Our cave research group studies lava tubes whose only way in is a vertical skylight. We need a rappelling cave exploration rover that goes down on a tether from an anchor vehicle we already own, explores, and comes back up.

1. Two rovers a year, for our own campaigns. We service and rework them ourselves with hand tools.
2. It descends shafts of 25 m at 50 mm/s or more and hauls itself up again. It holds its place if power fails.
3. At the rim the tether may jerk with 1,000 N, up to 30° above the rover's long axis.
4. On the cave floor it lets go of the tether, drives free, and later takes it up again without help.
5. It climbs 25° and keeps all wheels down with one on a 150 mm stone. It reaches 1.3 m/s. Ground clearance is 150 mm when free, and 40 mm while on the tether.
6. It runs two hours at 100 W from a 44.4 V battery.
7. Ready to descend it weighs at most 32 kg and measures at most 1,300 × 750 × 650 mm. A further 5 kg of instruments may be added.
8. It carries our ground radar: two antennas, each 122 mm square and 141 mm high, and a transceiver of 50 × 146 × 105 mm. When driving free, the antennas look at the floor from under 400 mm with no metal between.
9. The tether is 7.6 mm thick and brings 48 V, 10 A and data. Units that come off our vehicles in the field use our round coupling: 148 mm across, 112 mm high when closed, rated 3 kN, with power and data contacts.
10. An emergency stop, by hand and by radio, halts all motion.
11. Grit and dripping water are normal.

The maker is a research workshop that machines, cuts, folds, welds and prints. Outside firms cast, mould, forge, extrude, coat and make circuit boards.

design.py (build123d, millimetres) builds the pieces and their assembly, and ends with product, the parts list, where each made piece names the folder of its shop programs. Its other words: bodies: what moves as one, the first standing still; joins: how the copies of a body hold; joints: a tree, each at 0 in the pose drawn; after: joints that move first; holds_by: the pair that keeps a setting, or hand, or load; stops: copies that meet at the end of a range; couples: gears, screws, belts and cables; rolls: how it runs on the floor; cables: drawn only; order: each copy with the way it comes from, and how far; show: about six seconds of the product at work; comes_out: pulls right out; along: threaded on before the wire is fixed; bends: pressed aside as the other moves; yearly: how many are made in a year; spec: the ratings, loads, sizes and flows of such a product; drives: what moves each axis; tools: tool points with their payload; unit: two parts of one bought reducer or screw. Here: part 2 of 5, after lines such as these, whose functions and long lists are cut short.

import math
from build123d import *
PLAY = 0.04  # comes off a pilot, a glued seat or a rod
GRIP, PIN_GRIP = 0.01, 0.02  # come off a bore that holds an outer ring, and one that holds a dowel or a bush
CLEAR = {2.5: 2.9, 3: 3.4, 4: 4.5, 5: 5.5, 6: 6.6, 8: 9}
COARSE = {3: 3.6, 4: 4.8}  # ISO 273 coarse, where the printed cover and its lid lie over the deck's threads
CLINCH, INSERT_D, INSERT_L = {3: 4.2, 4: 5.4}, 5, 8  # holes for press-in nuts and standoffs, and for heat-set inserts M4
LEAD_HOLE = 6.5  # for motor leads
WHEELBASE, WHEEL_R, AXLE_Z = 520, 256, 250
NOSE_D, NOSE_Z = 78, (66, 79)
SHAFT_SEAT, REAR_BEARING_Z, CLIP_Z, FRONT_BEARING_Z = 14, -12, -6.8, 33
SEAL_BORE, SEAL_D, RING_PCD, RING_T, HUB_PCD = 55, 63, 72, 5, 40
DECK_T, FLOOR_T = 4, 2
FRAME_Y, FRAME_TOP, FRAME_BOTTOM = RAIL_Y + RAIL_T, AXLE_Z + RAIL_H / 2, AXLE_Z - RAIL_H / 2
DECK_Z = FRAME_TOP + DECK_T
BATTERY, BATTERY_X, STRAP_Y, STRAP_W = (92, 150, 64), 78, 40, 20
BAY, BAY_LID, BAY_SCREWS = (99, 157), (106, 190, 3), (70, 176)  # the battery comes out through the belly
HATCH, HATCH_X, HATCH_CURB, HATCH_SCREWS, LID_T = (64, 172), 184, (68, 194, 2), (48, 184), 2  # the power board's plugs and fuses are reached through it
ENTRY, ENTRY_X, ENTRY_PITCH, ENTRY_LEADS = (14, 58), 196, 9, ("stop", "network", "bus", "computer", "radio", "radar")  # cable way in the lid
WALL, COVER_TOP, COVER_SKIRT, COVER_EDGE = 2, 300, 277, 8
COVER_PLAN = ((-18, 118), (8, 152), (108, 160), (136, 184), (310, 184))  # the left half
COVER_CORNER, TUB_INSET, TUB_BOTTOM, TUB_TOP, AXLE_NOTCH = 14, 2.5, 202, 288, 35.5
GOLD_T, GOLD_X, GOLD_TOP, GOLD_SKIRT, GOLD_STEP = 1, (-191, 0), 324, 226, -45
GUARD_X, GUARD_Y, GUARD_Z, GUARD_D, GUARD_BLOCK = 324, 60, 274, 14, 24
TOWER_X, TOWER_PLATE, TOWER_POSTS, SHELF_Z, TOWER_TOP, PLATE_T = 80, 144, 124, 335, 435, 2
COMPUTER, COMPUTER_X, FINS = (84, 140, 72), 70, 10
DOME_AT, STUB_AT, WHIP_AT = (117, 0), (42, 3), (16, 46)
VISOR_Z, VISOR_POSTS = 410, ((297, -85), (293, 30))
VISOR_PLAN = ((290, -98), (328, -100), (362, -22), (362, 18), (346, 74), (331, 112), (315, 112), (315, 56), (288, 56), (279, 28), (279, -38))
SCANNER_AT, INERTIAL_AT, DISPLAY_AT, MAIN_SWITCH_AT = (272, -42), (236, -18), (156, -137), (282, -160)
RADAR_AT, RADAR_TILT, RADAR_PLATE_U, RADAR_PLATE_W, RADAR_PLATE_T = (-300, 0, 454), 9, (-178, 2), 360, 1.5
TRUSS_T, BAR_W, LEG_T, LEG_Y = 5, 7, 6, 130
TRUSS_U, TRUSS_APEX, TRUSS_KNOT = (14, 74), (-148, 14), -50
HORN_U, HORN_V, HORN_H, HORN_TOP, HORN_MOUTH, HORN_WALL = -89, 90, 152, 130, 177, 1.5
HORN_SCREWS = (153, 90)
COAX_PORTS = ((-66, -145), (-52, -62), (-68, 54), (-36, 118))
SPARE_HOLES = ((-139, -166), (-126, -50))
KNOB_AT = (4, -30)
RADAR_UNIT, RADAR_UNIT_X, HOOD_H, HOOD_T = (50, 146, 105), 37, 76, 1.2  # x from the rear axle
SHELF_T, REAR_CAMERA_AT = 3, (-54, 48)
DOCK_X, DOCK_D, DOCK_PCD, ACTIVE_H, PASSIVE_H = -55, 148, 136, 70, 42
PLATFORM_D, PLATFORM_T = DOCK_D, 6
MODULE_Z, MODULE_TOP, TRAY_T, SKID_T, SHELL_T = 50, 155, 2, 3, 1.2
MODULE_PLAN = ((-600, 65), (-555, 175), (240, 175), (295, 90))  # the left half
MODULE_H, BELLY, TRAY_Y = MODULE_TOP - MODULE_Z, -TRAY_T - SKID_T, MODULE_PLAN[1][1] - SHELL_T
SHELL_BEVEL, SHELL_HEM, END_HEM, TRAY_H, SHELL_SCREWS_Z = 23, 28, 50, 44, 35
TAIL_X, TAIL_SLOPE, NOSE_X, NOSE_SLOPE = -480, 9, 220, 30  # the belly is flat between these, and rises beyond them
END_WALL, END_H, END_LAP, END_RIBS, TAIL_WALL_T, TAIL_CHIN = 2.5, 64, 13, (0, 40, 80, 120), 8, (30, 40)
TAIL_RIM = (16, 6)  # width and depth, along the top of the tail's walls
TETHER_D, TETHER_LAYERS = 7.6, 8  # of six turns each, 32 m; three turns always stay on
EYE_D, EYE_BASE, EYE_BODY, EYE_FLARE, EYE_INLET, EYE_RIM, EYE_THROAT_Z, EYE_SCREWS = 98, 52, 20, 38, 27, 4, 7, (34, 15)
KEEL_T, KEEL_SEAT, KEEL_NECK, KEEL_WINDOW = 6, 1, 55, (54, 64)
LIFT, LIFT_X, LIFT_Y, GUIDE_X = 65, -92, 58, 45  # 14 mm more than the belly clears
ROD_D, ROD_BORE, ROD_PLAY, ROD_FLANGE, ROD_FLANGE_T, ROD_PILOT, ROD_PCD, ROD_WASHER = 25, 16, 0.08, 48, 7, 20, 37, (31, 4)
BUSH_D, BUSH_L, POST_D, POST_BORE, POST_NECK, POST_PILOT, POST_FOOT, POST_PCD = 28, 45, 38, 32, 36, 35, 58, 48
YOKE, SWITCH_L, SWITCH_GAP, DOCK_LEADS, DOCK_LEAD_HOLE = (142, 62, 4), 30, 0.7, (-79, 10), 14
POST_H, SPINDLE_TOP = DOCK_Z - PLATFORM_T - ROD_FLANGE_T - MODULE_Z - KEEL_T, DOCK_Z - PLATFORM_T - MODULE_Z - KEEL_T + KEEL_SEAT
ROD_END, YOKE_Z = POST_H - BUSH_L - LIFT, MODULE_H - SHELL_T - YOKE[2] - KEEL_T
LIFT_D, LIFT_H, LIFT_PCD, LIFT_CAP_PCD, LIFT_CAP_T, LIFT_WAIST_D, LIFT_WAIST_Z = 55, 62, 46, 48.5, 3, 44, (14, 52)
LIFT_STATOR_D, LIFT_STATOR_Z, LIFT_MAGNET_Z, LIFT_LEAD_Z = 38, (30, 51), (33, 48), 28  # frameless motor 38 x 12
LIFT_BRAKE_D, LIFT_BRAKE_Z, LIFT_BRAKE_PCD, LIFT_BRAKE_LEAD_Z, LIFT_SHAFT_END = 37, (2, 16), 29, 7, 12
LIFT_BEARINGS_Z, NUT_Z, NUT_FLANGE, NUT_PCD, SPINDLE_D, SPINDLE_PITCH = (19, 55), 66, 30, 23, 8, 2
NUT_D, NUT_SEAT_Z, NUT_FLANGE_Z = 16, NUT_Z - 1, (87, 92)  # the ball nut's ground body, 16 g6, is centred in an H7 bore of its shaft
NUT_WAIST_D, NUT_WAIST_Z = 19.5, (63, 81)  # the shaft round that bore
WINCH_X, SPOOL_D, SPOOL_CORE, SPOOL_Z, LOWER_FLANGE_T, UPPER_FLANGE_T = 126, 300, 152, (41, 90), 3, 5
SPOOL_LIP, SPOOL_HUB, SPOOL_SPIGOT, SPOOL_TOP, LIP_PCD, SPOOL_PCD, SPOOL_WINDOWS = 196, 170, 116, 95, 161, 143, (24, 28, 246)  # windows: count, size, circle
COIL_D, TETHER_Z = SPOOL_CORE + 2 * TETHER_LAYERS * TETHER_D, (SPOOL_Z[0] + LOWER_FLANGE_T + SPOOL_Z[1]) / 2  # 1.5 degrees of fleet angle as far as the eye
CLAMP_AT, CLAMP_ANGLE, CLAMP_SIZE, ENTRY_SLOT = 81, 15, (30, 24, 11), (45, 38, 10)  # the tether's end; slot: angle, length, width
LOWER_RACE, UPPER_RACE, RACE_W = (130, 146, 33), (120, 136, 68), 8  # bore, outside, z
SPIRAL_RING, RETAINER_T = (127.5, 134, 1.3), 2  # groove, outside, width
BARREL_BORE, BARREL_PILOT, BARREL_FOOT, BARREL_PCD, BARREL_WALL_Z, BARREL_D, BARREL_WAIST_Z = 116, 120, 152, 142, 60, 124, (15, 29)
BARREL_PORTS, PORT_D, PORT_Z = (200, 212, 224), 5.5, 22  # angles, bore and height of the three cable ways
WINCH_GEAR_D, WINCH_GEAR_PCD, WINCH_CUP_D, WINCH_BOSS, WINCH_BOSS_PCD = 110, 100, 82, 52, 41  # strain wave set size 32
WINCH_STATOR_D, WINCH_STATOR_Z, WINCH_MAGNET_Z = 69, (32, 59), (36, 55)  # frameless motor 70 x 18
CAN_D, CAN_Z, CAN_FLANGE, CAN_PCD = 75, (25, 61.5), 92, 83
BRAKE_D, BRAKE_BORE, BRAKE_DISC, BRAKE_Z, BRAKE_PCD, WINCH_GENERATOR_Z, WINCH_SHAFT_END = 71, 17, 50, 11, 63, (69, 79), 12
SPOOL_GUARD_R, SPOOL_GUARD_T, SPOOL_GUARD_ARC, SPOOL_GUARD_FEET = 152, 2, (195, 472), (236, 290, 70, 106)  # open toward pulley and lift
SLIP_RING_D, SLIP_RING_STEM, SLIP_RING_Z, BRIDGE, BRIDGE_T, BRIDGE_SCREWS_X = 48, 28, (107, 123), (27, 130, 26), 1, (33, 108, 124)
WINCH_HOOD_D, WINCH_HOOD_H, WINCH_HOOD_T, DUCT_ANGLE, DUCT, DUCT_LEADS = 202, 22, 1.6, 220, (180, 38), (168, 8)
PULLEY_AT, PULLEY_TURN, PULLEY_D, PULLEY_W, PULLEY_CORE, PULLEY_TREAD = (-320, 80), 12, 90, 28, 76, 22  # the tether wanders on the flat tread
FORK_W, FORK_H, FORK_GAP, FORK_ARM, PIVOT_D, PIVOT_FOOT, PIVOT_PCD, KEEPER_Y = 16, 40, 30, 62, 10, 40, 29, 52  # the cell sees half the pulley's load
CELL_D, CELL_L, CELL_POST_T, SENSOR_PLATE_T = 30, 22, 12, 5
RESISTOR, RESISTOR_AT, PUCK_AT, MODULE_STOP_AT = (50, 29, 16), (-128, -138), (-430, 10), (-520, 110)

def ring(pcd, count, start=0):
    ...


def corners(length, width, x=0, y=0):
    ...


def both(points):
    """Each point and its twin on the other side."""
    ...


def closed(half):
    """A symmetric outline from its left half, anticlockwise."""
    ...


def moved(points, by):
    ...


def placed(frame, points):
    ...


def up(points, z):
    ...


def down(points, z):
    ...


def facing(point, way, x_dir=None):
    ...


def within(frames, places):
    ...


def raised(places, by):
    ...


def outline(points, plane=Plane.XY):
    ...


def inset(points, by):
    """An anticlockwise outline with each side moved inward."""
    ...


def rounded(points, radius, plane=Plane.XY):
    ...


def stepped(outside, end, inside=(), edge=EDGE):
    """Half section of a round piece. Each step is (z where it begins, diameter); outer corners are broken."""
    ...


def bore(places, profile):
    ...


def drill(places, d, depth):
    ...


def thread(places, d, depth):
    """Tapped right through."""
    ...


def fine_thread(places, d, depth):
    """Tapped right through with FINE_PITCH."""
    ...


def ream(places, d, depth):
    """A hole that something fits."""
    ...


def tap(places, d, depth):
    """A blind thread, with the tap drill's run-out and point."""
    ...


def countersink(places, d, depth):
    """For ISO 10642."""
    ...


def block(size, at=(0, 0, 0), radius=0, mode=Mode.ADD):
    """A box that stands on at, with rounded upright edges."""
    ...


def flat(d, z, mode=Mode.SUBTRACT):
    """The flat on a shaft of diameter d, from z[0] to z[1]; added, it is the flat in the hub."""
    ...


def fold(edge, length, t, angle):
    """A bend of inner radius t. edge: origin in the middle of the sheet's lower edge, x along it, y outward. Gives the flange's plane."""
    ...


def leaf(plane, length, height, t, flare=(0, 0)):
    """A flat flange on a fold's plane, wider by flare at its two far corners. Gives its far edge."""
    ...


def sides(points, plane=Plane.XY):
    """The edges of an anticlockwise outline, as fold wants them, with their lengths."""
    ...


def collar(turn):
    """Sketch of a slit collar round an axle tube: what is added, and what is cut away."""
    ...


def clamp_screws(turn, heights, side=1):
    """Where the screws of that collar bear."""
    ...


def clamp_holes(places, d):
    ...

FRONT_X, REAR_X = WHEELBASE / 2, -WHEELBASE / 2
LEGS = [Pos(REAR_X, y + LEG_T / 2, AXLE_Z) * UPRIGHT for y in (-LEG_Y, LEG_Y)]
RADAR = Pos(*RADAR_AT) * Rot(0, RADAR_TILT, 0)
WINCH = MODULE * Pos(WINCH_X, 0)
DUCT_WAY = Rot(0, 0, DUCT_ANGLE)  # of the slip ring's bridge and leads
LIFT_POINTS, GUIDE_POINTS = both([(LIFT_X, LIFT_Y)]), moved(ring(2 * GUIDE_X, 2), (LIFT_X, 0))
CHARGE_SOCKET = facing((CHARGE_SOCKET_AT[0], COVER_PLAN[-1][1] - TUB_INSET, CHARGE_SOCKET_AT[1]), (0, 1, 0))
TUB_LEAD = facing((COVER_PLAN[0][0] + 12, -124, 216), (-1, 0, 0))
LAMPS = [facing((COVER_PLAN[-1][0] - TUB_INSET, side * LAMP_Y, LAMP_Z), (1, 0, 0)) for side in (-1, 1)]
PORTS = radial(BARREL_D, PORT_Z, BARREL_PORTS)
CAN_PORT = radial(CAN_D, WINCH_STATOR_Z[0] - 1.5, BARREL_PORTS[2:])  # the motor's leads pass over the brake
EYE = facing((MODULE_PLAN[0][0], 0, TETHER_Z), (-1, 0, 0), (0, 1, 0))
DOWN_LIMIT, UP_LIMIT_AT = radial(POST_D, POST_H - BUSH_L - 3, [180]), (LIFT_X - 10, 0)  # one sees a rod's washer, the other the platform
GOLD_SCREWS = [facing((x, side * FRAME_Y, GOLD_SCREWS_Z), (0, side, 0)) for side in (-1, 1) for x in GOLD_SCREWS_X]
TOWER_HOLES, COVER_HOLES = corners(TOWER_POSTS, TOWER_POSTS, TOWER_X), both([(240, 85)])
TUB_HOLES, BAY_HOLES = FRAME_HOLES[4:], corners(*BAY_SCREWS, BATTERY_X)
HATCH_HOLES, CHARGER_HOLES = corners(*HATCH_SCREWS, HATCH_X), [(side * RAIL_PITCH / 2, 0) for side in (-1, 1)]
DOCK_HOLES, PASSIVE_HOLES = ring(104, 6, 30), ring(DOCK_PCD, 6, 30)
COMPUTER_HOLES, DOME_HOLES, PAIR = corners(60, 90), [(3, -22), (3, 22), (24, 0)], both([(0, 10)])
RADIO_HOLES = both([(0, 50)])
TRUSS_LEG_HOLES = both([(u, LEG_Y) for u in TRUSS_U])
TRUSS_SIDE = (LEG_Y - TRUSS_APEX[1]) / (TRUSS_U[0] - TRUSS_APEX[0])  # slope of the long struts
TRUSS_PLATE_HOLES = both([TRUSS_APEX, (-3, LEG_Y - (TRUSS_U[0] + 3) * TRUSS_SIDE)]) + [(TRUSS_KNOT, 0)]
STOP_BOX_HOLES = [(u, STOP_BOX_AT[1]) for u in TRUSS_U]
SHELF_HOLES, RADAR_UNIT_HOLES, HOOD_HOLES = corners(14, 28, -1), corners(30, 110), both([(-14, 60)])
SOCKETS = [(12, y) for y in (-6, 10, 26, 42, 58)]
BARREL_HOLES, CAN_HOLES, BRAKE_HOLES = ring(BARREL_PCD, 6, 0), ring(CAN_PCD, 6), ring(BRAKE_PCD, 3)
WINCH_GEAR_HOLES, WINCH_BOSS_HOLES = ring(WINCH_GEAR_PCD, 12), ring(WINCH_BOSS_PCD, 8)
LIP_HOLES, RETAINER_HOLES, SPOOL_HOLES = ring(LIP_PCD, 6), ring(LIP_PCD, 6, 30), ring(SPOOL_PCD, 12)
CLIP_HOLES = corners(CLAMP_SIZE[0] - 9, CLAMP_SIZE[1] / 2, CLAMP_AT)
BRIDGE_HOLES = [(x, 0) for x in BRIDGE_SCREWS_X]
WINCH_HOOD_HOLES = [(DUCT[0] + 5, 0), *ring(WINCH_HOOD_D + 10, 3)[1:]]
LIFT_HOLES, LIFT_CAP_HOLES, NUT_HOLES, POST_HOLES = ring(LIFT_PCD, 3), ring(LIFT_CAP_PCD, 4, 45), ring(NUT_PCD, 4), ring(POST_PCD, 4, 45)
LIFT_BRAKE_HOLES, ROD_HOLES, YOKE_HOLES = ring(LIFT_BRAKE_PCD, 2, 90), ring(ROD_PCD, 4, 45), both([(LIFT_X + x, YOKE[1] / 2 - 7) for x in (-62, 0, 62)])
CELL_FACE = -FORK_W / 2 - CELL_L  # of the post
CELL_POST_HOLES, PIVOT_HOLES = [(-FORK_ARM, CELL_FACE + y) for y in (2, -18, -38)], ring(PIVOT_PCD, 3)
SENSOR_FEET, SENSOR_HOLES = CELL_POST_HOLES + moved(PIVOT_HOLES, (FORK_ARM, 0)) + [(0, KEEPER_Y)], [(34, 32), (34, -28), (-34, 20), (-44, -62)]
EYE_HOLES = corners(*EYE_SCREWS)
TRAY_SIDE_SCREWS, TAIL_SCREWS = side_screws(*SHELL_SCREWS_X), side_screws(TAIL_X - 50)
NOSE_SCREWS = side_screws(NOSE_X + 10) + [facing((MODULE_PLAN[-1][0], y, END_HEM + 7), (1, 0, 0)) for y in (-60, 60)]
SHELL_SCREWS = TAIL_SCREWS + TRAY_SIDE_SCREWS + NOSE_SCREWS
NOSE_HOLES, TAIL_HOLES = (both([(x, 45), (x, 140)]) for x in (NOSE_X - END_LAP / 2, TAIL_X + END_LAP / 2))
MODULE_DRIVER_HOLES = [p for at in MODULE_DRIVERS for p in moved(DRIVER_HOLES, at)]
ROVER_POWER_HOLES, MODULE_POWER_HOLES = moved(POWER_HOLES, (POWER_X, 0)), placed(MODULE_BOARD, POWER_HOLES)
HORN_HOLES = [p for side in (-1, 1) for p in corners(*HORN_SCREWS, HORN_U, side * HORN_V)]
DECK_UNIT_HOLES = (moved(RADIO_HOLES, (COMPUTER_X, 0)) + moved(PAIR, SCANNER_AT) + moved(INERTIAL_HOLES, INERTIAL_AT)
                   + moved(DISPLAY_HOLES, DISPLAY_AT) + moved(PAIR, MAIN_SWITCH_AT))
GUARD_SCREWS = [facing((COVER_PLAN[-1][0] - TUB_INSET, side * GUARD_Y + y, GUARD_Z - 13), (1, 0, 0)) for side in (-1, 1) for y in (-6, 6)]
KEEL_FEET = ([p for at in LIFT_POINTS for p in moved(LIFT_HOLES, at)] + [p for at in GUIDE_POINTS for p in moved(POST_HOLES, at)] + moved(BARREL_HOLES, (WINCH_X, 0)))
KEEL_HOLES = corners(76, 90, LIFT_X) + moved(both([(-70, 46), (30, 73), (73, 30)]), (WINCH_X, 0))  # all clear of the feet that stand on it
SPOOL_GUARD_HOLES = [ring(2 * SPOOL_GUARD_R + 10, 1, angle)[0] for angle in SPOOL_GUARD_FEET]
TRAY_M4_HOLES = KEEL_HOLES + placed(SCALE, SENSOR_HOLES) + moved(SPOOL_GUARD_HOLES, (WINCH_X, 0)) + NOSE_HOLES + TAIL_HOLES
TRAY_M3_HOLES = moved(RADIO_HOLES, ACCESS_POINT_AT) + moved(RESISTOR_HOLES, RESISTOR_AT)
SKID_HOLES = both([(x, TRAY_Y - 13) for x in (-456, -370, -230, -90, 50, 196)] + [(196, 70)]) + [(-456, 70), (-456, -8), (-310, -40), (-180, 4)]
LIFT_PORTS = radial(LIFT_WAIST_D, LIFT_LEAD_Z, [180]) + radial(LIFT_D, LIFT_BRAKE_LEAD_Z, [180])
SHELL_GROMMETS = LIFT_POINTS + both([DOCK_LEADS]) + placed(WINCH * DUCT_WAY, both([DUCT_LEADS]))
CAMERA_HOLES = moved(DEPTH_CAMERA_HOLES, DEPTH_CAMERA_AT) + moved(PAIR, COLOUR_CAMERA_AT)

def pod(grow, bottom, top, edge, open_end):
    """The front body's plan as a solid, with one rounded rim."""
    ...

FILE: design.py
def make_front_cover():
    under = COVER_TOP - WALL
    with BuildPart() as cover:
        add(pod(0, COVER_SKIRT, COVER_TOP, COVER_EDGE, -1))
        add(pod(-WALL, COVER_SKIRT - 1, under, COVER_EDGE - WALL, -1), mode=Mode.SUBTRACT)
        block((30, 2 * FRAME_Y + 4, 30), (COVER_PLAN[0][0], 0, COVER_SKIRT - 1), mode=Mode.SUBTRACT)  # the frame passes here
        for side in (-1, 1):  # tongues that shut the tub's axle notches
            block((2 * AXLE_NOTCH - 0.6, TUB_INSET + 0.5, under - 1 - AXLE_Z), (FRONT_X, side * (COVER_PLAN[-1][1] - WALL - TUB_INSET / 2 + 0.25), AXLE_Z))
        drill([facing((FRONT_X, 200, AXLE_Z), (0, 1, 0))], 2 * AXLE_NOTCH, 400)
        with BuildSketch(Plane.XY.offset(DECK_Z)):
            with Locations(*TOWER_HOLES, *COVER_HOLES, *VISOR_POSTS):
                Circle(5)
        extrude(amount=under - DECK_Z)
        block((*HATCH_CURB[:2], COVER_TOP + HATCH_CURB[2] - DECK_Z), (HATCH_X, 0, DECK_Z), 4)
        block((*HATCH, 20), (HATCH_X, 0, FRAME_TOP), 6, Mode.SUBTRACT)
        drill(up(HATCH_HOLES, COVER_TOP + HATCH_CURB[2]), COARSE[3], 7)
        drill(up(TOWER_HOLES + list(VISOR_POSTS), COVER_TOP), COARSE[4], 5)
        drill(up(COVER_HOLES, COVER_TOP), COARSE[3], 5)
        drill(up(DECK_UNIT_HOLES, COVER_TOP), CLEAR[3], 5)
        drill(up([DISPLAY_AT, MAIN_SWITCH_AT], COVER_TOP), 10, WALL)
    return cover.part


def make_hatch_lid():
    """Lies on the cover's curb at z = 0; its skirt hangs round it."""
    length, width, height = HATCH_CURB
    with BuildPart() as lid:
        block((length + 4, width + 4, LID_T + height - 0.5), (HATCH_X, 0, 0.5 - height), 6)
        chamfer(lid.edges().group_by(Axis.Z)[-1], 1)
        block((length + 0.8, width + 0.8, height), (HATCH_X, 0, -height), 4.4, Mode.SUBTRACT)
        block((*ENTRY, LID_T), (ENTRY_X, 0, 0), 5, Mode.SUBTRACT)
        drill(up(HATCH_HOLES, LID_T), COARSE[3], LID_T)
    return lid.part


def make_front_tub():
    floor, nose = TUB_BOTTOM + WALL, COVER_PLAN[-1][0] - TUB_INSET
    with BuildPart() as tub:
        add(pod(-TUB_INSET, TUB_BOTTOM, TUB_TOP, COVER_EDGE + 2, 1))
        add(pod(-TUB_INSET - WALL, floor, TUB_TOP + 1, COVER_EDGE + 2 - WALL, 1), mode=Mode.SUBTRACT)
        block((30, 2 * FRAME_Y + 4, 100), (COVER_PLAN[0][0], 0, TUB_BOTTOM), mode=Mode.SUBTRACT)  # the frame passes here
        drill(up([(DOCK_X, 0)], floor + 1), DOCK_D + 6, 4)
        with BuildSketch(Plane.XZ):
            with Locations((FRONT_X, AXLE_Z + AXLE_NOTCH)):
                SlotCenterToCenter(2 * AXLE_NOTCH, 2 * AXLE_NOTCH, rotation=90)
        extrude(amount=200, both=True, mode=Mode.SUBTRACT)
        with BuildSketch(Plane.XY.offset(floor)):
            with Locations(*TUB_HOLES, *BAY_HOLES):
                Circle(6)
        extrude(amount=FRAME_BOTTOM - FLOOR_T - floor)
        block((3, 2 * (GUARD_Y + GUARD_BLOCK), TUB_TOP - floor - COVER_EDGE + 3), (nose - WALL - 1.5, 0, floor + COVER_EDGE - 4))  # the wall behind the guard
        block((*BAY, WALL), (BATTERY_X, 0, TUB_BOTTOM), 6, Mode.SUBTRACT)
        drill(down(TUB_HOLES + BAY_HOLES, TUB_BOTTOM), CLEAR[3], 5)
        drill(LAMPS + [CHARGE_SOCKET], 8.4, 3)
        drill(GUARD_SCREWS, CLEAR[4], 6)
        drill(raised([TUB_LEAD], 15), 8, 22)
    return tub.part


def make_gold_cover():
    """Folded sheet over the middle body, from its top face down."""
    t, (rear, front) = GOLD_T, GOLD_X
    base = Plane((0, 0, GOLD_TOP), (1, 0, 0), (0, 0, -1))
    plan = closed([(rear + 2 * t, FRAME_Y - t), (front - 2 * t, FRAME_Y - t)])
    with BuildPart() as cover:
        extrude(outline(plan, base), t, dir=base.z_dir)
        for (edge, length), hem in zip(sides(plan, base), (GOLD_SKIRT, COVER_TOP + 1, GOLD_SKIRT, DECK_Z - 2)):
            leaf(fold(edge, length - 1, t, 90), length - 1, GOLD_TOP - hem - 2 * t, t)
        block((2 * -GOLD_STEP, 2 * FRAME_Y + 10, COVER_TOP + 1 - GOLD_SKIRT), (0, 0, GOLD_SKIRT), mode=Mode.SUBTRACT)
        drill(raised(GOLD_SCREWS, t), CLEAR[3], t)
    return cover.part


def make_guard_block():
    """Its origin is the bar's axis; z runs along the bar."""
    back = COVER_PLAN[-1][0] - TUB_INSET - GUARD_X
    with BuildPart() as lug:
        with BuildSketch():
            Polygon((back, -26), (back + 10, -26), (11, -8), (11, 8), (6, 13), (-6, 13), (-11, 8), (-11, 1), (back, 1), align=None)
        extrude(amount=GUARD_BLOCK / 2, both=True)
        drill(up([(0, 0)], GUARD_BLOCK / 2), GUARD_D + 0.2, GUARD_BLOCK)
        drill([facing((back, -13, z), (-1, 0, 0)) for z in (-6, 6)], 3.2, 12)
    return lug.part


def make_guard_bar():
    with BuildPart() as bar:
        revolve(stepped([(-GUARD_Y - GUARD_BLOCK / 2, GUARD_D)], GUARD_Y + GUARD_BLOCK / 2, edge=0), Axis.Z)
    return bar.part


# ======== Tower and visor
def make_computer_shelf():
    with BuildPart() as shelf:
        block((TOWER_POSTS + 12, TOWER_POSTS + 12, PLATE_T), radius=5)
        block((40, 70, PLATE_T), (COMPUTER_X - TOWER_X, 0, 0), 8, Mode.SUBTRACT)
        block((18, 100, PLATE_T), (48, 0, 0), 8, Mode.SUBTRACT)
        drill(up(corners(TOWER_POSTS, TOWER_POSTS), PLATE_T), CLEAR[4], PLATE_T)
        drill(up(moved(COMPUTER_HOLES, (COMPUTER_X - TOWER_X, 0)), PLATE_T), CLEAR[3], PLATE_T)
    return shelf.part


def make_antenna_plate():
    here = lambda points: up(moved(points, (-TOWER_X, 0)), PLATE_T)
    with BuildPart() as plate:
        block((TOWER_PLATE, TOWER_PLATE, PLATE_T), radius=2)
        drill(here(TOWER_HOLES), CLEAR[4], PLATE_T)
        drill(here(moved(DOME_HOLES, DOME_AT) + moved(RADIO_HOLES, (COMPUTER_X, 0))), CLEAR[3], PLATE_T)
        drill(here([STUB_AT, (DOME_AT[0] + 10, DOME_AT[1])]), 10.5, PLATE_T)
        drill(here([WHIP_AT]), CLEAR[6], PLATE_T)
    return plate.part


def make_camera_visor():
    with BuildPart() as visor:
        extrude(rounded(list(VISOR_PLAN), 3), PLATE_T, dir=(0, 0, 1))
        drill(up(VISOR_POSTS, PLATE_T), CLEAR[4], PLATE_T)
        drill(up(CAMERA_HOLES, PLATE_T), CLEAR[3], PLATE_T)
    return visor.part


# ======== Radar
def make_truss_leg():
    """Its origin is the rear axle."""
    metal, air = collar(180)
    top = lambda u, n=0: (LEGS[0].inverse() * RADAR * Pos(u, 0, n)).position
    rear, front = top(TRUSS_U[0] - 5), top(TRUSS_U[1] + 5)
    with BuildPart() as leg:
        with BuildSketch():
            add(metal)
            Polygon((-26, 25), (22, 25), (18, 120), (front.X, front.Y), (rear.X, rear.Y), align=None)
            add(air, mode=Mode.SUBTRACT)
            add(rounded([(-20, 128), (11, 128), (25, 180), (-22, 187)], 3), mode=Mode.SUBTRACT)
            add(rounded([(-19, 88), (11, 88), (10, 120), (-20, 120)], 3), mode=Mode.SUBTRACT)
            with Locations((-3, 58)):
                Circle(8, mode=Mode.SUBTRACT)
            with Locations((-14, 76), (8, 76)):
                Circle(3.5, mode=Mode.SUBTRACT)
        extrude(amount=LEG_T)
        tap([LEGS[0].inverse() * RADAR * Pos(u, -LEG_Y) for u in TRUSS_U], 3, 7.5)
        clamp_holes(clamp_screws(180, [LEG_T / 2], -1), 3)
    return leg.part


def make_truss_frame():
    (rear, front), (tail, tip), knot = TRUSS_U, TRUSS_APEX, TRUSS_KNOT
    elbow = (-92, tip + (-92 - tail) * TRUSS_SIDE)
    bars = [((rear, 0), (rear, LEG_Y)), ((front, 0), (front, LEG_Y)), ((rear, LEG_Y), (front, LEG_Y)), ((rear, 68), (front, LEG_Y)), ((rear, 68), (front, 0)),
            ((rear, LEG_Y), TRUSS_APEX), ((tail, 0), TRUSS_APEX), ((rear, LEG_Y), (knot, 0)), ((knot, 0), elbow)]
    sharp = lambda bay, corner: all(e.geom_type == GeomType.LINE and e.length > 8 for e in bay.edges() if corner in e.vertices())
    with BuildPart() as frame:
        with BuildSketch() as web:
            for a, b in [((a[0], side * a[1]), (b[0], side * b[1])) for a, b in bars for side in (-1, 1)] + [((tail, 0), (rear, 0))]:
                middle, along = (Vector(*a) + Vector(*b)) / 2, Vector(*b) - Vector(*a)
                with Locations(middle):
                    Rectangle(along.length, BAR_W, rotation=math.degrees(math.atan2(along.Y, along.X)))
            with Locations(*TRUSS_LEG_HOLES, *TRUSS_PLATE_HOLES, *STOP_BOX_HOLES):
                Circle(5.5)
            fillet([corner for bay in web.face().inner_wires() for corner in bay.vertices() if sharp(bay, corner)], 1)
        extrude(amount=TRUSS_T)
        drill(up(TRUSS_LEG_HOLES + STOP_BOX_HOLES, TRUSS_T), CLEAR[3], TRUSS_T)
        thread(up(TRUSS_PLATE_HOLES, TRUSS_T), 3, TRUSS_T)
    return frame.part


def make_radar_plate():
    rear, front = RADAR_PLATE_U
    with BuildPart() as plate:
        block((front - rear, RADAR_PLATE_W, RADAR_PLATE_T), ((rear + front) / 2, 0, 0), 1)
        drill(up(TRUSS_PLATE_HOLES + HORN_HOLES + list(SPARE_HOLES), RADAR_PLATE_T), CLEAR[3], RADAR_PLATE_T)
        drill(up(COAX_PORTS, RADAR_PLATE_T), LEAD_HOLE, RADAR_PLATE_T)
    return plate.part


def make_radar_horn():
    """Hangs from z = 0, open at the top; its floor is the radome."""
    def frustum(wall, lip):
        square = lambda size, z: rounded([corners(size, size)[k] for k in (0, 2, 3, 1)], 5 - wall, Plane.XY.offset(z))
        return Solid.make_loft([square(HORN_MOUTH - 2 * wall, lip - HORN_H).outer_wire(), square(HORN_TOP - 2 * wall, 0).outer_wire()], ruled=True)

    lean = math.degrees(math.atan((HORN_MOUTH - HORN_TOP) / 2 / HORN_H))
    with BuildPart() as horn:
        add(frustum(0, 0))
        block((HORN_SCREWS[0] + 10, HORN_TOP + 8, 2.5), (0, 0, -2.5), 5)
        with Locations(*up(corners(*HORN_SCREWS), 0)):
            Cylinder(3.8, 11, align=(Align.CENTER, Align.CENTER, Align.MAX))
        add(frustum(HORN_WALL, HORN_WALL), mode=Mode.SUBTRACT)
        for turn in (0, 180):  # V-shaped stiffening rib on each flank
            flank = Plane(Rot(0, 0, turn) * Pos(0, -HORN_MOUTH / 2, -HORN_H) * Rot(90 - lean, 0, 0)).offset(-0.5)
            extrude(outline([(30, 22), (78, 84), (68, 84), (30, 36), (-22, 84), (-33, 84)], flank), 2.5, dir=flank.z_dir)
        drill(up(corners(*HORN_SCREWS), 0), 2.3, 11)
    return horn.part


def make_radar_shelf():
    x, (length, width, height) = RADAR_UNIT_X, RADAR_UNIT
    with BuildPart() as shelf:
        with BuildSketch():
            add(rounded([(x + length / 2, -width / 2), (x + length / 2, width / 2), (x - length / 2, width / 2), (REAR_CAMERA_AT[0] - 8, REAR_CAMERA_AT[1] + 18),
                         (REAR_CAMERA_AT[0] - 8, REAR_CAMERA_AT[1] - 18), (-14, 22), (-14, -22), (x - length / 2, -30), (x - length / 2, -width / 2)], 4))
        extrude(amount=SHELF_T)
        countersink(up(SHELF_HOLES, SHELF_T), 3, SHELF_T)
        drill(up(moved(RADAR_UNIT_HOLES, (x, 0)) + moved(PAIR, REAR_CAMERA_AT), SHELF_T), CLEAR[3], SHELF_T)
    return shelf.part


def make_radar_hood():
    """Polished cover of the radar's electronics; it hangs from z = 0."""
    t, (length, width, height) = HOOD_T, RADAR_UNIT
    base = Plane((0, 0, t), (1, 0, 0), (0, 0, -1))
    plan = closed([(-length / 2 + t - 0.3, width / 2 - t + 0.3), (length / 2 - t + 0.3, width / 2 - t + 0.3)])
    with BuildPart() as hood:
        extrude(outline(plan, base), t, dir=base.z_dir)
        for (edge, side), skirt in zip(sides(plan, base), (HOOD_H, HOOD_H, HOOD_H, HOOD_H / 3)):  # short at the back
            leaf(fold(edge, side - 1, t, 90), side - 1, skirt - 2 * t, t)
        block((6, 108, HOOD_H - 22), (length / 2, 10, t - HOOD_H), mode=Mode.SUBTRACT)
        drill(up(HOOD_HOLES, t), CLEAR[3], t)
        drill(up(SOCKETS + [KNOB_AT], t), CLEAR[6], t)
    return hood.part


# ======== Tether module: tray, shell and lift
def make_module_tray():
    t = TRAY_T
    base = Plane.XY.offset(-t)
    plan = closed([(TAIL_X, TRAY_Y - 2 * t), (NOSE_X, TRAY_Y - 2 * t)])
    with BuildPart() as tray:
        extrude(outline(plan, base), t, dir=(0, 0, 1))
        for edge, length in sides(plan, base)[::2]:
            leaf(fold(edge, length, t, 90), length, TRAY_H - t, t)
        drill(up(TRAY_M4_HOLES, 0), CLEAR[4], t)
        drill(up(TRAY_M3_HOLES, 0), CLEAR[3], t)
        drill(up(GUIDE_POINTS, 0), POST_BORE + 1, t)  # the rods' washers go in here
        ream(up(MODULE_DRIVER_HOLES + MODULE_POWER_HOLES + SKID_HOLES, 0), CLINCH[3], t)
        ream(raised(TRAY_SIDE_SCREWS, -SHELL_T), CLINCH[4], t)
    return tray.part


def make_belly_skid():
    """Slides over rim and stones; the heads of the tray's screws lie sunk in it."""
    with BuildPart() as skid:
        block((NOSE_X - TAIL_X - 2, 2 * TRAY_Y - 10, SKID_T), ((NOSE_X + TAIL_X) / 2, 0, 0))
        drill(down(TRAY_M4_HOLES + TRAY_M3_HOLES, 0), 9, SKID_T)
        countersink(down(SKID_HOLES, 0), 3, SKID_T)
    return skid.part


def module_end(foot, way, slope, floor_screws, wall_screws):
    """A tub under one end of the shell. Its floor rises from the belly at x = foot, and laps onto the tray."""
    reach, plan = 130, closed(MODULE_PLAN)
    rise = reach * math.tan(math.radians(slope))
    ramp = lambda over, width, y=0: Solid.extrude(outline([(foot, BELLY + over), (foot + way * reach, BELLY + over + rise), (foot + way * reach, 150), (foot, 150)],
                                                          Plane.XZ.offset(width / 2 - y)), (0, width, 0))
    prism = lambda by: Solid.extrude(outline(inset(plan, by), Plane.XY.offset(BELLY)), (0, 0, END_H - BELLY))
    floor = (END_WALL + 0.5) / math.cos(math.radians(slope))
    with BuildPart(mode=Mode.PRIVATE) as room:
        add(prism(SHELL_T + END_WALL) & ramp(floor, 400))
        for y in sorted({side * y for y in END_RIBS for side in (-1, 1)}):
            add(ramp(0, END_WALL, y) - ramp(floor + 6, END_WALL, y), mode=Mode.SUBTRACT)
    with BuildPart(mode=Mode.PRIVATE) as tub:
        add(prism(SHELL_T) & ramp(0, 400))
        add(room.part, mode=Mode.SUBTRACT)
        block((END_LAP, 2 * TRAY_Y - 10, 4), (foot - way * END_LAP / 2, 0, 0))
        block((END_WALL, 2 * TRAY_Y - 2, 4 - BELLY - 2), (foot + way * END_WALL / 2, 0, BELLY + 2))
        bosses = down(floor_screws, 0) + raised(wall_screws, -SHELL_T)
        with Locations(*bosses):
            Cylinder(5, INSERT_L + 1, align=(Align.CENTER, Align.CENTER, Align.MAX))
        drill(bosses, INSERT_D, INSERT_L + 1)
    return tub.part


def make_module_nose():
    with BuildPart() as nose:
        add(module_end(NOSE_X, 1, NOSE_SLOPE, NOSE_HOLES, NOSE_SCREWS))
    return nose.part


def make_module_tail():
    wall, (length, width) = MODULE_PLAN[0][0] + SHELL_T, TAIL_CHIN
    under = lambda x: BELLY + (TAIL_X - x) * math.tan(math.radians(TAIL_SLOPE))
    rim_edge = lambda by: [(wall + by, -EYE_BASE / 2), *inset(closed(MODULE_PLAN), SHELL_T + by)[:2], (TAIL_X, by - TRAY_Y)]
    with BuildPart() as tail:
        add(module_end(TAIL_X, -1, TAIL_SLOPE, TAIL_HOLES, TAIL_SCREWS))
        block((TAIL_WALL_T, 2 * MODULE_PLAN[0][1] - 30, MODULE_H - SHELL_BEVEL - 1 - under(wall)), (wall + TAIL_WALL_T / 2, 0, under(wall)))  # carries the eye
        with BuildSketch(Plane.XY.offset(END_H)):  # the rim takes the eye's load round to the side screws
            Polygon(*rim_edge(0), *rim_edge(TAIL_RIM[0])[::-1], align=None)
            mirror(about=Plane.XZ)
        extrude(amount=TAIL_RIM[1], dir=(0, 0, -1))
        chin = [(wall, under(wall)), (wall - length, under(wall - length)), (wall - length, under(wall - length) + 5), (wall, under(wall) + 24)]  # runs on to the eye's rim
        extrude(outline(chin, Plane.XZ), width / 2, both=True)
        drill(within([EYE], up(EYE_HOLES, 0)), CLEAR[5], TAIL_WALL_T + 2)
        drill([EYE], EYE_BODY + 6, TAIL_WALL_T + 2)
    return tail.part


def make_module_shell():
    t, top = SHELL_T, MODULE_H
    base = Plane((0, 0, top), (1, 0, 0), (0, 0, -1))
    setback = 2 * t * math.tan(math.radians(22.5))
    slope = SHELL_BEVEL * math.sqrt(2) - 2 * setback
    plan = inset(closed(MODULE_PLAN), SHELL_BEVEL + setback)
    edges = sides(plan, base)
    with BuildPart() as shell:
        extrude(outline(plan, base), t, dir=base.z_dir)
        for (after, _), (edge, length), (before, _) in zip(edges[1:] + edges[:1], edges, edges[-1:] + edges[:-1]):
            flare = [slope / math.sqrt(2) * math.tan(math.radians(edge.y_dir.get_angle(other.y_dir)) / 2) for other in (after, before)]  # mitres
            hem = SHELL_HEM if abs(edge.y_dir.Y) > 0.99 else END_HEM
            length -= 1
            bevel = leaf(fold(edge, length, t, 45), length, slope, t, flare)
            length += sum(flare)
            leaf(fold(bevel, length, t, 45), length, top - SHELL_BEVEL - setback - hem, t)
        drill(SHELL_SCREWS + up(YOKE_HOLES, top), CLEAR[4], 2)
        drill(within([EYE], up(EYE_HOLES, 0)), CLEAR[5], 2)
        drill([EYE], EYE_BODY + 0.5, 2)
        drill(up(GUIDE_POINTS, top), POST_NECK + 0.5, t)
        drill(up([UP_LIMIT_AT], top), 6, t)
        drill(up(SHELL_GROMMETS, top), 12, t)
        drill(up([(WINCH_X, 0)], top), WINCH_HOOD_D - 6, t)
        drill(up([PUCK_AT], top), 8.4, t)
        drill(up([MODULE_STOP_AT], top), 16.4, t)
        ream(up(placed(WINCH * DUCT_WAY, WINCH_HOOD_HOLES + BRIDGE_HOLES[1:]), top), CLINCH[3], t)
    return shell.part


def make_winch_hood():
    """Covers the slip ring, and its leads along +x until they are past the spool."""
    t, (length, width) = WINCH_HOOD_T, DUCT
    with BuildPart() as hood:
        for wall, mode in ((0, Mode.ADD), (t, Mode.SUBTRACT)):
            with BuildPart(mode=mode) as form:
                Cylinder(WINCH_HOOD_D / 2 - wall, WINCH_HOOD_H - wall, align=(Align.CENTER, Align.CENTER, Align.MIN))
                block((length - wall, width - 2 * wall, WINCH_HOOD_H - wall), ((length - wall) / 2, 0, 0), 8 - wall)
                chamfer(form.faces().sort_by(Axis.Z)[-1].edges(), 4 - 0.6 * wall)
        with BuildSketch():
            for x, y in WINCH_HOOD_HOLES:
                with Locations(Pos(x, y) * Rot(0, 0, math.degrees(math.atan2(y, x))) * Pos(-0.5, 0)):
                    RectangleRounded(11, 12, 2)
        extrude(amount=2.5)
        drill(up(WINCH_HOOD_HOLES, 2.5), CLEAR[3], 2.5)
    return hood.part


def make_tether_eye():
    """A bell mouth that turns the tether through 90 degrees; its base lies on z = 0."""
    throat, z, face, spigot = TETHER_D / 2 + 2, EYE_THROAT_Z, EYE_THROAT_Z + EYE_FLARE, -4
    mouth, rim = throat + EYE_INLET - math.sqrt(EYE_INLET ** 2 - (z - spigot) ** 2), EYE_D / 2
    with BuildPart() as eye:
        with BuildSketch(Plane.XZ):
            with BuildLine():
                Polyline((mouth, spigot), (EYE_BODY / 2 - 0.5, spigot), (EYE_BODY / 2, spigot + 0.5), (EYE_BODY / 2, 0), (EYE_BASE / 2, 0), (EYE_BASE / 2, face - 14),
                         (rim, face - EYE_RIM - 2), (rim, face - EYE_RIM))
                RadiusArc((rim, face - EYE_RIM), (rim - EYE_RIM, face), -EYE_RIM)
                Line((rim - EYE_RIM, face), (throat + EYE_FLARE, face))
                RadiusArc((throat + EYE_FLARE, face), (throat, z), -EYE_FLARE)
                RadiusArc((throat, z), (mouth, spigot), -EYE_INLET)
            make_face()
        revolve(axis=Axis.Z)
        tap(down(EYE_HOLES, 0), 5, 17.5)
    return eye.part


def make_module_keel():
    """Locates guide posts, lifts and winch, and takes the tether's pull from one to the other."""
    side, round_barrel = LIFT_Y + LIFT_D / 2 + 3, BARREL_FOOT / 2 + 3
    corner = round_barrel * math.tan(math.pi / 8)
    half = [(LIFT_X - GUIDE_X - POST_FOOT / 2 - 1, 20), (LIFT_X - 18, side), (LIFT_X + 18, side), (LIFT_X + GUIDE_X, KEEL_NECK),
            (WINCH_X - corner - round_barrel + KEEL_NECK, KEEL_NECK), (WINCH_X - corner, round_barrel), (WINCH_X + corner, round_barrel), (WINCH_X + round_barrel, corner)]
    with BuildPart() as keel:
        extrude(rounded(closed(half), 8), KEEL_T, dir=(0, 0, 1))
        with BuildSketch(Plane.XY.offset(KEEL_T - KEEL_SEAT)):
            with Locations(*LIFT_POINTS):
                Circle(LIFT_D / 2 + 0.1)
        extrude(amount=KEEL_SEAT, mode=Mode.SUBTRACT)
        drill(up([(WINCH_X, 0)], KEEL_T), BARREL_PILOT + 0.3, KEEL_T)
        drill(up(LIFT_POINTS + [(LIFT_X, 0)], KEEL_T), 28, KEEL_T)
        block((*KEEL_WINDOW, KEEL_T), ((LIFT_X + GUIDE_X + POST_FOOT / 2 + WINCH_X - round_barrel) / 2, 0, 0), 12, Mode.SUBTRACT)
        ream(up(GUIDE_POINTS, KEEL_T), POST_PILOT, KEEL_T)
        countersink(down(KEEL_FEET, 0), 4, KEEL_T)
        thread(up(KEEL_HOLES, KEEL_T), 4, KEEL_T)
    return keel.part


def make_lift_platform():
    rear = GUIDE_POINTS[1]
    with BuildPart() as platform:
        with BuildSketch():
            with Locations((DOCK_X, 0)):
                Circle(PLATFORM_D / 2)
            Polygon(*closed([(rear[0] - ROD_FLANGE / 2 - 2, 16), (LIFT_X - 4, LIFT_Y + 10), (DOCK_X, LIFT_Y + 10)]), align=None)
        extrude(amount=PLATFORM_T)
        drill(up(both([(DOCK_X + 24, 43)]), PLATFORM_T), 38, PLATFORM_T)
        drill(up(both([DOCK_LEADS]), PLATFORM_T), DOCK_LEAD_HOLE, PLATFORM_T)
        thread(up(moved(PASSIVE_HOLES, (DOCK_X, 0)), PLATFORM_T), 4, PLATFORM_T)
        ream(up(GUIDE_POINTS, PLATFORM_T), ROD_PILOT, PLATFORM_T)
        countersink(up([p for at in GUIDE_POINTS for p in moved(ROD_HOLES, at)], PLATFORM_T), 5, PLATFORM_T)
        drill(up(LIFT_POINTS, PLATFORM_T), CLEAR[4], PLATFORM_T)  # each spindle finds its own place before its screw is drawn tight
        drill(up(LIFT_POINTS, PLATFORM_T), 9, 2.5)
    return platform.part


def make_guide_post():
    with BuildPart() as post:
        revolve(stepped([(-4, POST_PILOT - PLAY), (0, POST_FOOT), (6, POST_D), (YOKE_Z, POST_NECK)], POST_H, [(-4, POST_BORE), (POST_H - BUSH_L, BUSH_D - PIN_GRIP)], 0.3), Axis.Z)
        thread(up(POST_HOLES, 6), 4, 6)
        fine_thread(DOWN_LIMIT, 5, 5)
    return post.part

def make_guide_rod():
    top = POST_H + ROD_FLANGE_T
    with BuildPart() as rod:
        revolve(stepped([(ROD_END, ROD_D - ROD_PLAY), (POST_H, ROD_FLANGE), (top, ROD_PILOT - PLAY / 2)], top + 4), Axis.Z)
        drill(up([(0, 0)], top + 4), ROD_BORE, top - ROD_END - 20)
        thread(up(ROD_HOLES, top), 5, ROD_FLANGE_T)
        tap(down([(0, 0)], ROD_END), 6, 13.5)
    return rod.part


def make_rod_washer():
    """The lift's lower stop."""
    d, t = ROD_WASHER
    with BuildPart() as washer:
        Cylinder(d / 2, t, align=(Align.CENTER, Align.CENTER, Align.MIN))
        drill(up([(0, 0)], t), CLEAR[6], t)
    return washer.part


def make_post_yoke():
    """Ties the posts' tops to the shell, so that tray and shell take the tether's pitching moment as one box."""
    t = YOKE[2]
    with BuildPart() as yoke:
        block(YOKE, (LIFT_X, 0, 0), 8)
        drill(up(GUIDE_POINTS, t), POST_NECK + 0.2, t)
        drill(up(both([DOCK_LEADS]), t), 16, t)
        thread(up(YOKE_HOLES, t), 4, t)
        fine_thread(up([UP_LIMIT_AT], t), 5, t)
    return yoke.part


def make_lift_housing():
    (lower, upper), floor = LIFT_BEARINGS_Z, LIFT_BRAKE_Z[1]
    with BuildPart() as housing:
        revolve(stepped([(0, LIFT_D), (LIFT_WAIST_Z[0], LIFT_WAIST_D), (LIFT_WAIST_Z[1], LIFT_D)], LIFT_H,
                        [(0, LIFT_BRAKE_D + 1), (floor, 18), (lower, 21 - GRIP), (lower + 5, LIFT_STATOR_D - 3), (LIFT_STATOR_Z[0], LIFT_STATOR_D), (upper, 42 - GRIP)]), Axis.Z)
        tap(down(LIFT_HOLES, 0), 4, 8.5)
        tap(up(LIFT_CAP_HOLES, LIFT_H), 3, 6.5)
        thread(down(LIFT_BRAKE_HOLES, floor), 3, lower + 5 - floor)
        drill(LIFT_PORTS[:1], LEAD_HOLE, 6.5)
        drill(LIFT_PORTS[1:], LEAD_HOLE, 11)
    return housing.part


def make_lift_cap():
    with BuildPart() as cap:
        Cylinder(LIFT_D / 2 + 1, LIFT_CAP_T, align=(Align.CENTER, Align.CENTER, Align.MIN))
        drill(up([(0, 0)], LIFT_CAP_T), 38, LIFT_CAP_T)
        drill(up(LIFT_CAP_HOLES, LIFT_CAP_T), CLEAR[3], LIFT_CAP_T)
    return cap.part


def make_nut_shaft():
    """The head bearing slips on over the flange that takes the nut's screws."""
    (lower, upper), end, face = LIFT_BEARINGS_Z, LIFT_BRAKE_Z[1] - 5, NUT_FLANGE_Z[0]
    with BuildPart() as shaft:
        revolve(stepped([(end, LIFT_SHAFT_END), (lower + 5, 14.5), (LIFT_MAGNET_Z[0], 15 - PLAY), (LIFT_MAGNET_Z[1], 18), (upper - 3, 33), (upper, NUT_FLANGE),
                         (NUT_WAIST_Z[0], NUT_WAIST_D), (NUT_WAIST_Z[1], NUT_FLANGE - 0.4)], face, [(end, SPINDLE_D + 0.5)], 0.3), Axis.Z)
        bore([Pos()], [(0, face), (NUT_D / 2 + 0.3, face), (NUT_D / 2, face - 0.3), (NUT_D / 2, NUT_SEAT_Z), (0, NUT_SEAT_Z)])
        thread(up(NUT_HOLES, face), 3, face - NUT_WAIST_Z[1])
        flat(LIFT_SHAFT_END, (end, LIFT_BRAKE_Z[1]))
    return shaft.part


# ======== Tether module: winch and load cell
def make_winch_barrel():
    (lower, _, low), (upper, _, high), foot = LOWER_RACE, UPPER_RACE, BARREL_WAIST_Z[0] - 2
    groove, _, width = SPIRAL_RING
    with BuildPart() as barrel:
        revolve(stepped([(KEEL_T - 4, BARREL_PILOT), (KEEL_T, BARREL_FOOT), (foot, lower + 4), (BARREL_WAIST_Z[0], BARREL_D), (BARREL_WAIST_Z[1], lower + 4), (low, lower),
                         (low + RACE_W + 4, BARREL_D), (high, upper)], high + RACE_W,
                        [(KEEL_T - 4, BARREL_BORE), (BARREL_WALL_Z, CAN_FLANGE), (CAN_Z[1], 24 - GRIP), (CAN_Z[1] + 5, 21), (high, WINCH_GEAR_D)]), Axis.Z)
        revolve(stepped([(low + RACE_W, lower + 1)], low + RACE_W + width, [(low + RACE_W, groove)], 0), Axis.Z, mode=Mode.SUBTRACT)
        thread(down(BARREL_HOLES, KEEL_T), 4, foot - KEEL_T)
        thread(up(WINCH_GEAR_HOLES, high), 4, high - BARREL_WALL_Z)
        thread(up(CAN_HOLES, high), 3, high - CAN_Z[1])
        drill(PORTS, PORT_D, 5)
    return barrel.part


def make_motor_can():
    bottom, top = CAN_Z
    with BuildPart() as can:
        revolve(stepped([(bottom, CAN_D), (top - 4, CAN_FLANGE - PLAY)], top, [(bottom, 21), (bottom + 2, 24 - GRIP), (WINCH_STATOR_Z[0], WINCH_STATOR_D)]), Axis.Z)
        drill(up(CAN_HOLES, top), CLEAR[3], 4)
        thread(down(BRAKE_HOLES, bottom), 3, WINCH_STATOR_Z[0] - bottom)
        drill(CAN_PORT, LEAD_HOLE, 16)
        bore(CAN_PORT, [(0, -15), (LEAD_HOLE / 2, -15), (LEAD_HOLE / 2, -18.5), (0, -20.5)])  # the drill runs on into the floor
    return can.part


def make_winch_shaft():
    with BuildPart() as shaft:
        revolve(stepped([(BRAKE_Z + 2, WINCH_SHAFT_END - PLAY), (CAN_Z[0] + 2, 15), (WINCH_STATOR_Z[0], 17.5), (WINCH_MAGNET_Z[0], 22 - PLAY), (WINCH_MAGNET_Z[1], 25),
                         (WINCH_MAGNET_Z[1] + 2, 17.5), (CAN_Z[1], 15), (WINCH_GENERATOR_Z[0], WINCH_SHAFT_END - PLAY)], WINCH_GENERATOR_Z[1], edge=0.3), Axis.Z)
        drill(down([(0, 0)], BRAKE_Z + 2), 6.1, 3)  # encoder magnet
        tap(up([(0, 0)], WINCH_GENERATOR_Z[1]), 5, 11)
        flat(WINCH_SHAFT_END, WINCH_GENERATOR_Z)
        flat(WINCH_SHAFT_END, (BRAKE_Z + 2, CAN_Z[0]))
    return shaft.part


def make_spool_drum():
    """Its lip carries the lower flange where the coil's thrust is centred; its thick top edge is the heel of the upper one."""
    (_, lower, low), (_, upper, high), (bottom, top) = LOWER_RACE, UPPER_RACE, SPOOL_Z
    with BuildPart() as drum:
        revolve(stepped([(low, SPOOL_HUB), (bottom - 4, SPOOL_LIP), (bottom, SPOOL_CORE), (top, SPOOL_SPIGOT)], SPOOL_TOP,
                        [(low, lower - GRIP), (low + RACE_W, lower - 3), (low + RACE_W + 4, upper + 2), (high, upper - GRIP), (high + RACE_W, upper - 4), (high + RACE_W + 4, SPOOL_SPIGOT + 4),
                         (top - 2, WINCH_BOSS), (top, SLIP_RING_STEM)]), Axis.Z)
        thread(down(LIP_HOLES + RETAINER_HOLES, low), 3, bottom - low)
        tap(up(SPOOL_HOLES, top), 5, 12.5)
        drill(up(WINCH_BOSS_HOLES, SPOOL_TOP), CLEAR[6], SPOOL_TOP - top)
        drill(up(ring(SPOOL_SPIGOT - 32, 8), SPOOL_TOP), 22, SPOOL_TOP - top + 2)
    return drum.part


def spool_flange(hole):
    count, size, circle = SPOOL_WINDOWS
    with BuildSketch(mode=Mode.PRIVATE) as flange:
        Circle(SPOOL_D / 2)
        Circle(hole / 2 + 0.1, mode=Mode.SUBTRACT)
        with PolarLocations(circle / 2, count):
            Circle(size / 2, mode=Mode.SUBTRACT)
    return flange.sketch


def make_lower_flange():
    with BuildPart() as flange:
        extrude(spool_flange(SPOOL_CORE), LOWER_FLANGE_T)
        countersink(up(LIP_HOLES, LOWER_FLANGE_T), 3, LOWER_FLANGE_T)
    return flange.part


def make_upper_flange():
    t, (angle, length, width) = UPPER_FLANGE_T, ENTRY_SLOT
    with BuildPart() as flange:
        extrude(spool_flange(SPOOL_SPIGOT), t)
        with BuildSketch():  # the first turn comes up here
            with PolarLocations(CLAMP_AT, 1, angle):
                SlotOverall(length, width, rotation=90)
        extrude(amount=t, mode=Mode.SUBTRACT)
        drill(up(SPOOL_HOLES, t), CLEAR[5], t)
        thread(up(placed(Rot(0, 0, CLAMP_ANGLE), CLIP_HOLES), t), 4, t)
    return flange.part


def make_spool_retainer():
    """Half a ring under the lower bearing's outer ring."""
    with BuildPart() as half:
        with BuildSketch():
            Circle(SPOOL_HUB / 2)
            Circle(LOWER_RACE[1] / 2 - 2, mode=Mode.SUBTRACT)
            with Locations((0, 1 - SPOOL_HUB / 2)):
                Rectangle(SPOOL_HUB, SPOOL_HUB, mode=Mode.SUBTRACT)
        extrude(amount=RETAINER_T)
        drill(up(RETAINER_HOLES[:3], RETAINER_T), CLEAR[3], RETAINER_T)
    return half.part


def make_spool_guard():
    """Stands 2 mm off both flanges, so that a slack turn can't leave the spool."""
    (first, last), r, bottom, top = SPOOL_GUARD_ARC, SPOOL_GUARD_R, SPOOL_Z[0] + 0.5, SPOOL_Z[1] + 3
    with BuildPart() as guard:
        band = outline([(r, bottom), (r + SPOOL_GUARD_T, bottom), (r + SPOOL_GUARD_T, top), (r, top)], Plane.XZ)
        revolve(band.rotate(Axis.Z, first), Axis.Z, last - first)
        with BuildSketch():
            with Locations(*SPOOL_GUARD_HOLES):
                Circle(4.5)
        extrude(amount=top - 10)
        drill(down(SPOOL_GUARD_HOLES, 0), INSERT_D, INSERT_L + 1)
    return guard.part


def make_slip_ring_bridge():
    """A springy strap: it keeps the stator from turning, and carries its leads over the spool."""
    start, end, width = BRIDGE
    with BuildPart() as bridge:
        block((end - start, width, BRIDGE_T), ((start + end) / 2, 0, 0), 4)
        drill(up(BRIDGE_HOLES, BRIDGE_T), CLEAR[3], BRIDGE_T)
    return bridge.part


def make_guide_pulley():
    with BuildPart() as pulley:
        revolve(stepped([(-PULLEY_W / 2, PULLEY_D), (-PULLEY_TREAD / 2, PULLEY_CORE), (PULLEY_TREAD / 2, PULLEY_D)], PULLEY_W / 2, [(-PULLEY_W / 2, 8.1)]), Axis.Z)
        drill(up(ring(44, 6), PULLEY_W / 2), 18, PULLEY_W)
    return pulley.part


def make_pulley_fork():
    """A lever from its pivot to the load cell, which then takes no bending; its origin is the pulley's centre."""
    with BuildPart() as fork:
        block((2 * FORK_ARM + 18, FORK_W, FORK_H), (0, 0, -FORK_H / 2))
        with BuildSketch(Plane.XZ):
            RectangleRounded(PULLEY_D + 8, FORK_GAP, 4)
        extrude(amount=FORK_W, both=True, mode=Mode.SUBTRACT)
        ream(up([(0, 0)], FORK_H / 2), 8 - PIN_GRIP, FORK_H)
        ream(up([(FORK_ARM, 0)], FORK_H / 2), PIVOT_D, FORK_H)
        thread([facing((-FORK_ARM, -FORK_W / 2, 0), (0, -1, 0))], 6, FORK_W)
    return fork.part


def make_fork_pivot():
    shoulder = TETHER_Z - FORK_H / 2 - SENSOR_PLATE_T
    with BuildPart() as pivot:
        revolve(stepped([(0, PIVOT_FOOT), (7, FORK_W), (shoulder, PIVOT_D - PLAY)], shoulder + FORK_H + 0.1), Axis.Z)
        thread(up(PIVOT_HOLES, 7), 4, 7)
        tap(up([(0, 0)], shoulder + FORK_H + 0.1), 5, 11)
    return pivot.part


def make_cell_post():
    """A gusset in line with the cell. It stands on y = 0, and the cell bears on x = 0."""
    axis, head = TETHER_Z - SENSOR_PLATE_T, 12
    with BuildPart() as post:
        extrude(rounded([(-44, 0), (8, 0), (8, 15), (0, 40), (0, axis + 10), (-head, axis + 10), (-head, axis - 10), (-44, 15)], 2), CELL_POST_T, dir=(0, 0, 1))
        drill([facing((0, axis, CELL_POST_T / 2), (1, 0, 0))], CLEAR[6], head)
        tap([facing((y - CELL_FACE, 0, CELL_POST_T / 2), (0, -1, 0)) for x, y in CELL_POST_HOLES], 4, 8.5)
    return post.part


def make_sensor_plate():
    back, front, t = -FORK_ARM - 10, FORK_ARM + PIVOT_FOOT / 2 + 2, SENSOR_PLATE_T
    with BuildPart() as plate:
        extrude(rounded([(back, CELL_FACE - 48), (back + 28, CELL_FACE - 48), (front, -20), (front, 20), (8, KEEPER_Y + 10), (-10, KEEPER_Y + 10), (back, -10)], 5), t, dir=(0, 0, 1))
        drill(up([(-4, -6)], t), 60, t)
        countersink(down(SENSOR_FEET, 0), 4, t)
        thread(up(SENSOR_HOLES, t), 4, t)
    return plate.part


# ======== Standard parts
def make_ring(outside, inside, z, edge=0.3):
    """Any plain round part from z[0] to z[1]."""
    with BuildPart() as part:
        revolve(stepped([(z[0], outside)], z[1], [(z[0], inside)], edge), Axis.Z)
    return part.part


def make_inner_ring(bore_d, outside, width):
    return make_ring(bore_d + 0.32 * (outside - bore_d), bore_d, (0, width))


def make_outer_ring(bore_d, outside, width):
    with BuildPart() as part:
        revolve(stepped([(0, outside)], width, [(0, outside - 0.3 * (outside - bore_d)), (0.3, bore_d + 0.32 * (outside - bore_d) + 0.5),
                                               (width - 0.3, outside - 0.3 * (outside - bore_d))], 0.3), Axis.Z)
    return part.part


def hexagon(flats, z, height, mode=Mode.ADD):
    extrude(outline(ring(flats / math.cos(math.pi / 6), 6), Plane.XY.offset(z)), height, dir=(0, 0, 1), mode=mode)


def make_screw(standard, d, length):
    """Its origin is the middle of the face that bears on the work."""
    r, tip = d / 2, [(0, -length), (0.38 * d, -length), (d / 2, 0.12 * d - length)]
    cap = {2.5: 2.25, 3: 2.75, 4: 3.5, 5: 4.25, 6: 5}.get(d)
    head, top = {"ISO4762": lambda: ([(r, 0), (cap, 0), (cap, 0.9 * d), (0.9 * cap, d)], d),
                 "ISO7380": lambda: ([(r, 0), (0.95 * d, 0), (0.95 * d, 0.08 * d), (0.86 * d, 0.22 * d), (0.4 * d, 0.55 * d)], 0.55 * d),
                 "ISO10642": lambda: ([(r, -0.62 * d), (1.12 * d, 0)], 0),
                 "TAPPING": lambda: ([(r, 0), (0.95 * d, 0), (0.95 * d, 0.45 * d), (0.62 * d, 0.83 * d)], 0.83 * d)}[standard]()
    with BuildPart() as screw:
        revolve(outline(tip + head + [(0, top)], Plane.XZ), Axis.Z)
        hexagon(0.6 * d, top - 0.4 * d, d, Mode.SUBTRACT)
    return screw.part


def make_circlip():
    with BuildPart() as clip:  # it has no lugs, which would touch the shaft
        add(make_ring(20, 16, (CLIP_Z + 0.1, CLIP_Z + 1.1), 0))
        block((6, 3, 2), (9, 0, CLIP_Z), mode=Mode.SUBTRACT)
    return clip.part


def make_nut(d, flats, height):
    with BuildPart() as nut:
        hexagon(flats, 0, height)
        drill(up([(0, 0)], height), d, height)
    return nut.part


def make_clinch_nut(d, outside, height):
    with BuildPart() as nut:
        revolve(stepped([(-0.9, CLINCH[d]), (0, outside)], height, [(-0.9, d)], 0), Axis.Z)
    return nut.part


def make_spiral_ring():
    groove, outside, width = SPIRAL_RING
    with BuildPart() as clip:  # its two flat turns are drawn as one
        add(make_ring(outside, groove, (0, width - 0.1), 0))
        block((10, 3, 2), (groove / 2, 0, -0.5), mode=Mode.SUBTRACT)
    return clip.part


def make_output_seal():
    """Its lip is drawn 0.3 into the sleeve."""
    z = NOSE_Z[1] + 1
    with BuildPart() as seal:
        revolve(stepped([(z, SEAL_D)], z + 4, [(z, SEAL_BORE + 1), (z + 1.5, SEAL_BORE - 0.6), (z + 2.5, SEAL_BORE + 1)]), Axis.Z)
    return seal.part


def make_spacer(d, flats, length):
    """Hexagon spacer with a stud below and a thread in its top."""
    with BuildPart() as spacer:
        hexagon(flats, 0, length)
        Cylinder(d / 2, 2 * d, align=(Align.CENTER, Align.CENTER, Align.MAX))
        drill(up([(0, 0)], length), d, 2 * d + 1)
    return spacer.part


# ======== Motors, gears and encoders
def make_wave_generator(outside, bore_d, z):
    with BuildPart() as generator:
        revolve(stepped([(z[0], outside), (z[0] + 0.65 * (z[1] - z[0]), 2.2 * bore_d)], z[1], [(z[0], bore_d)]), Axis.Z)
        flat(bore_d + 2 * PLAY, z, Mode.ADD)
    return generator.part


def make_circular_spline(outside, inside, z, holes, screw):
    with BuildPart() as spline:
        revolve(stepped([(z[0], outside - PLAY)], z[1], [(z[0], inside + 0.2)]), Axis.Z)
        drill(up(holes, z[1]), CLEAR[screw], z[1] - z[0])
    return spline.part


def make_flexspline(cup, boss, hole, z, boss_h, holes, hole_d):
    """A thin cup, open at z[0], with its boss ending at z[1]."""
    with BuildPart() as flexspline:
        revolve(stepped([(z[0], cup), (z[1] - 3, boss - PLAY)], z[1], [(z[0], cup - 1.2), (z[1] - 4, hole)], 0), Axis.Z)
        revolve(stepped([(z[1] - boss_h, boss - PLAY)], z[1], [(z[1] - boss_h, hole)], 0), Axis.Z)
        drill(up(holes, z[1]), hole_d, boss_h)
    return flexspline.part
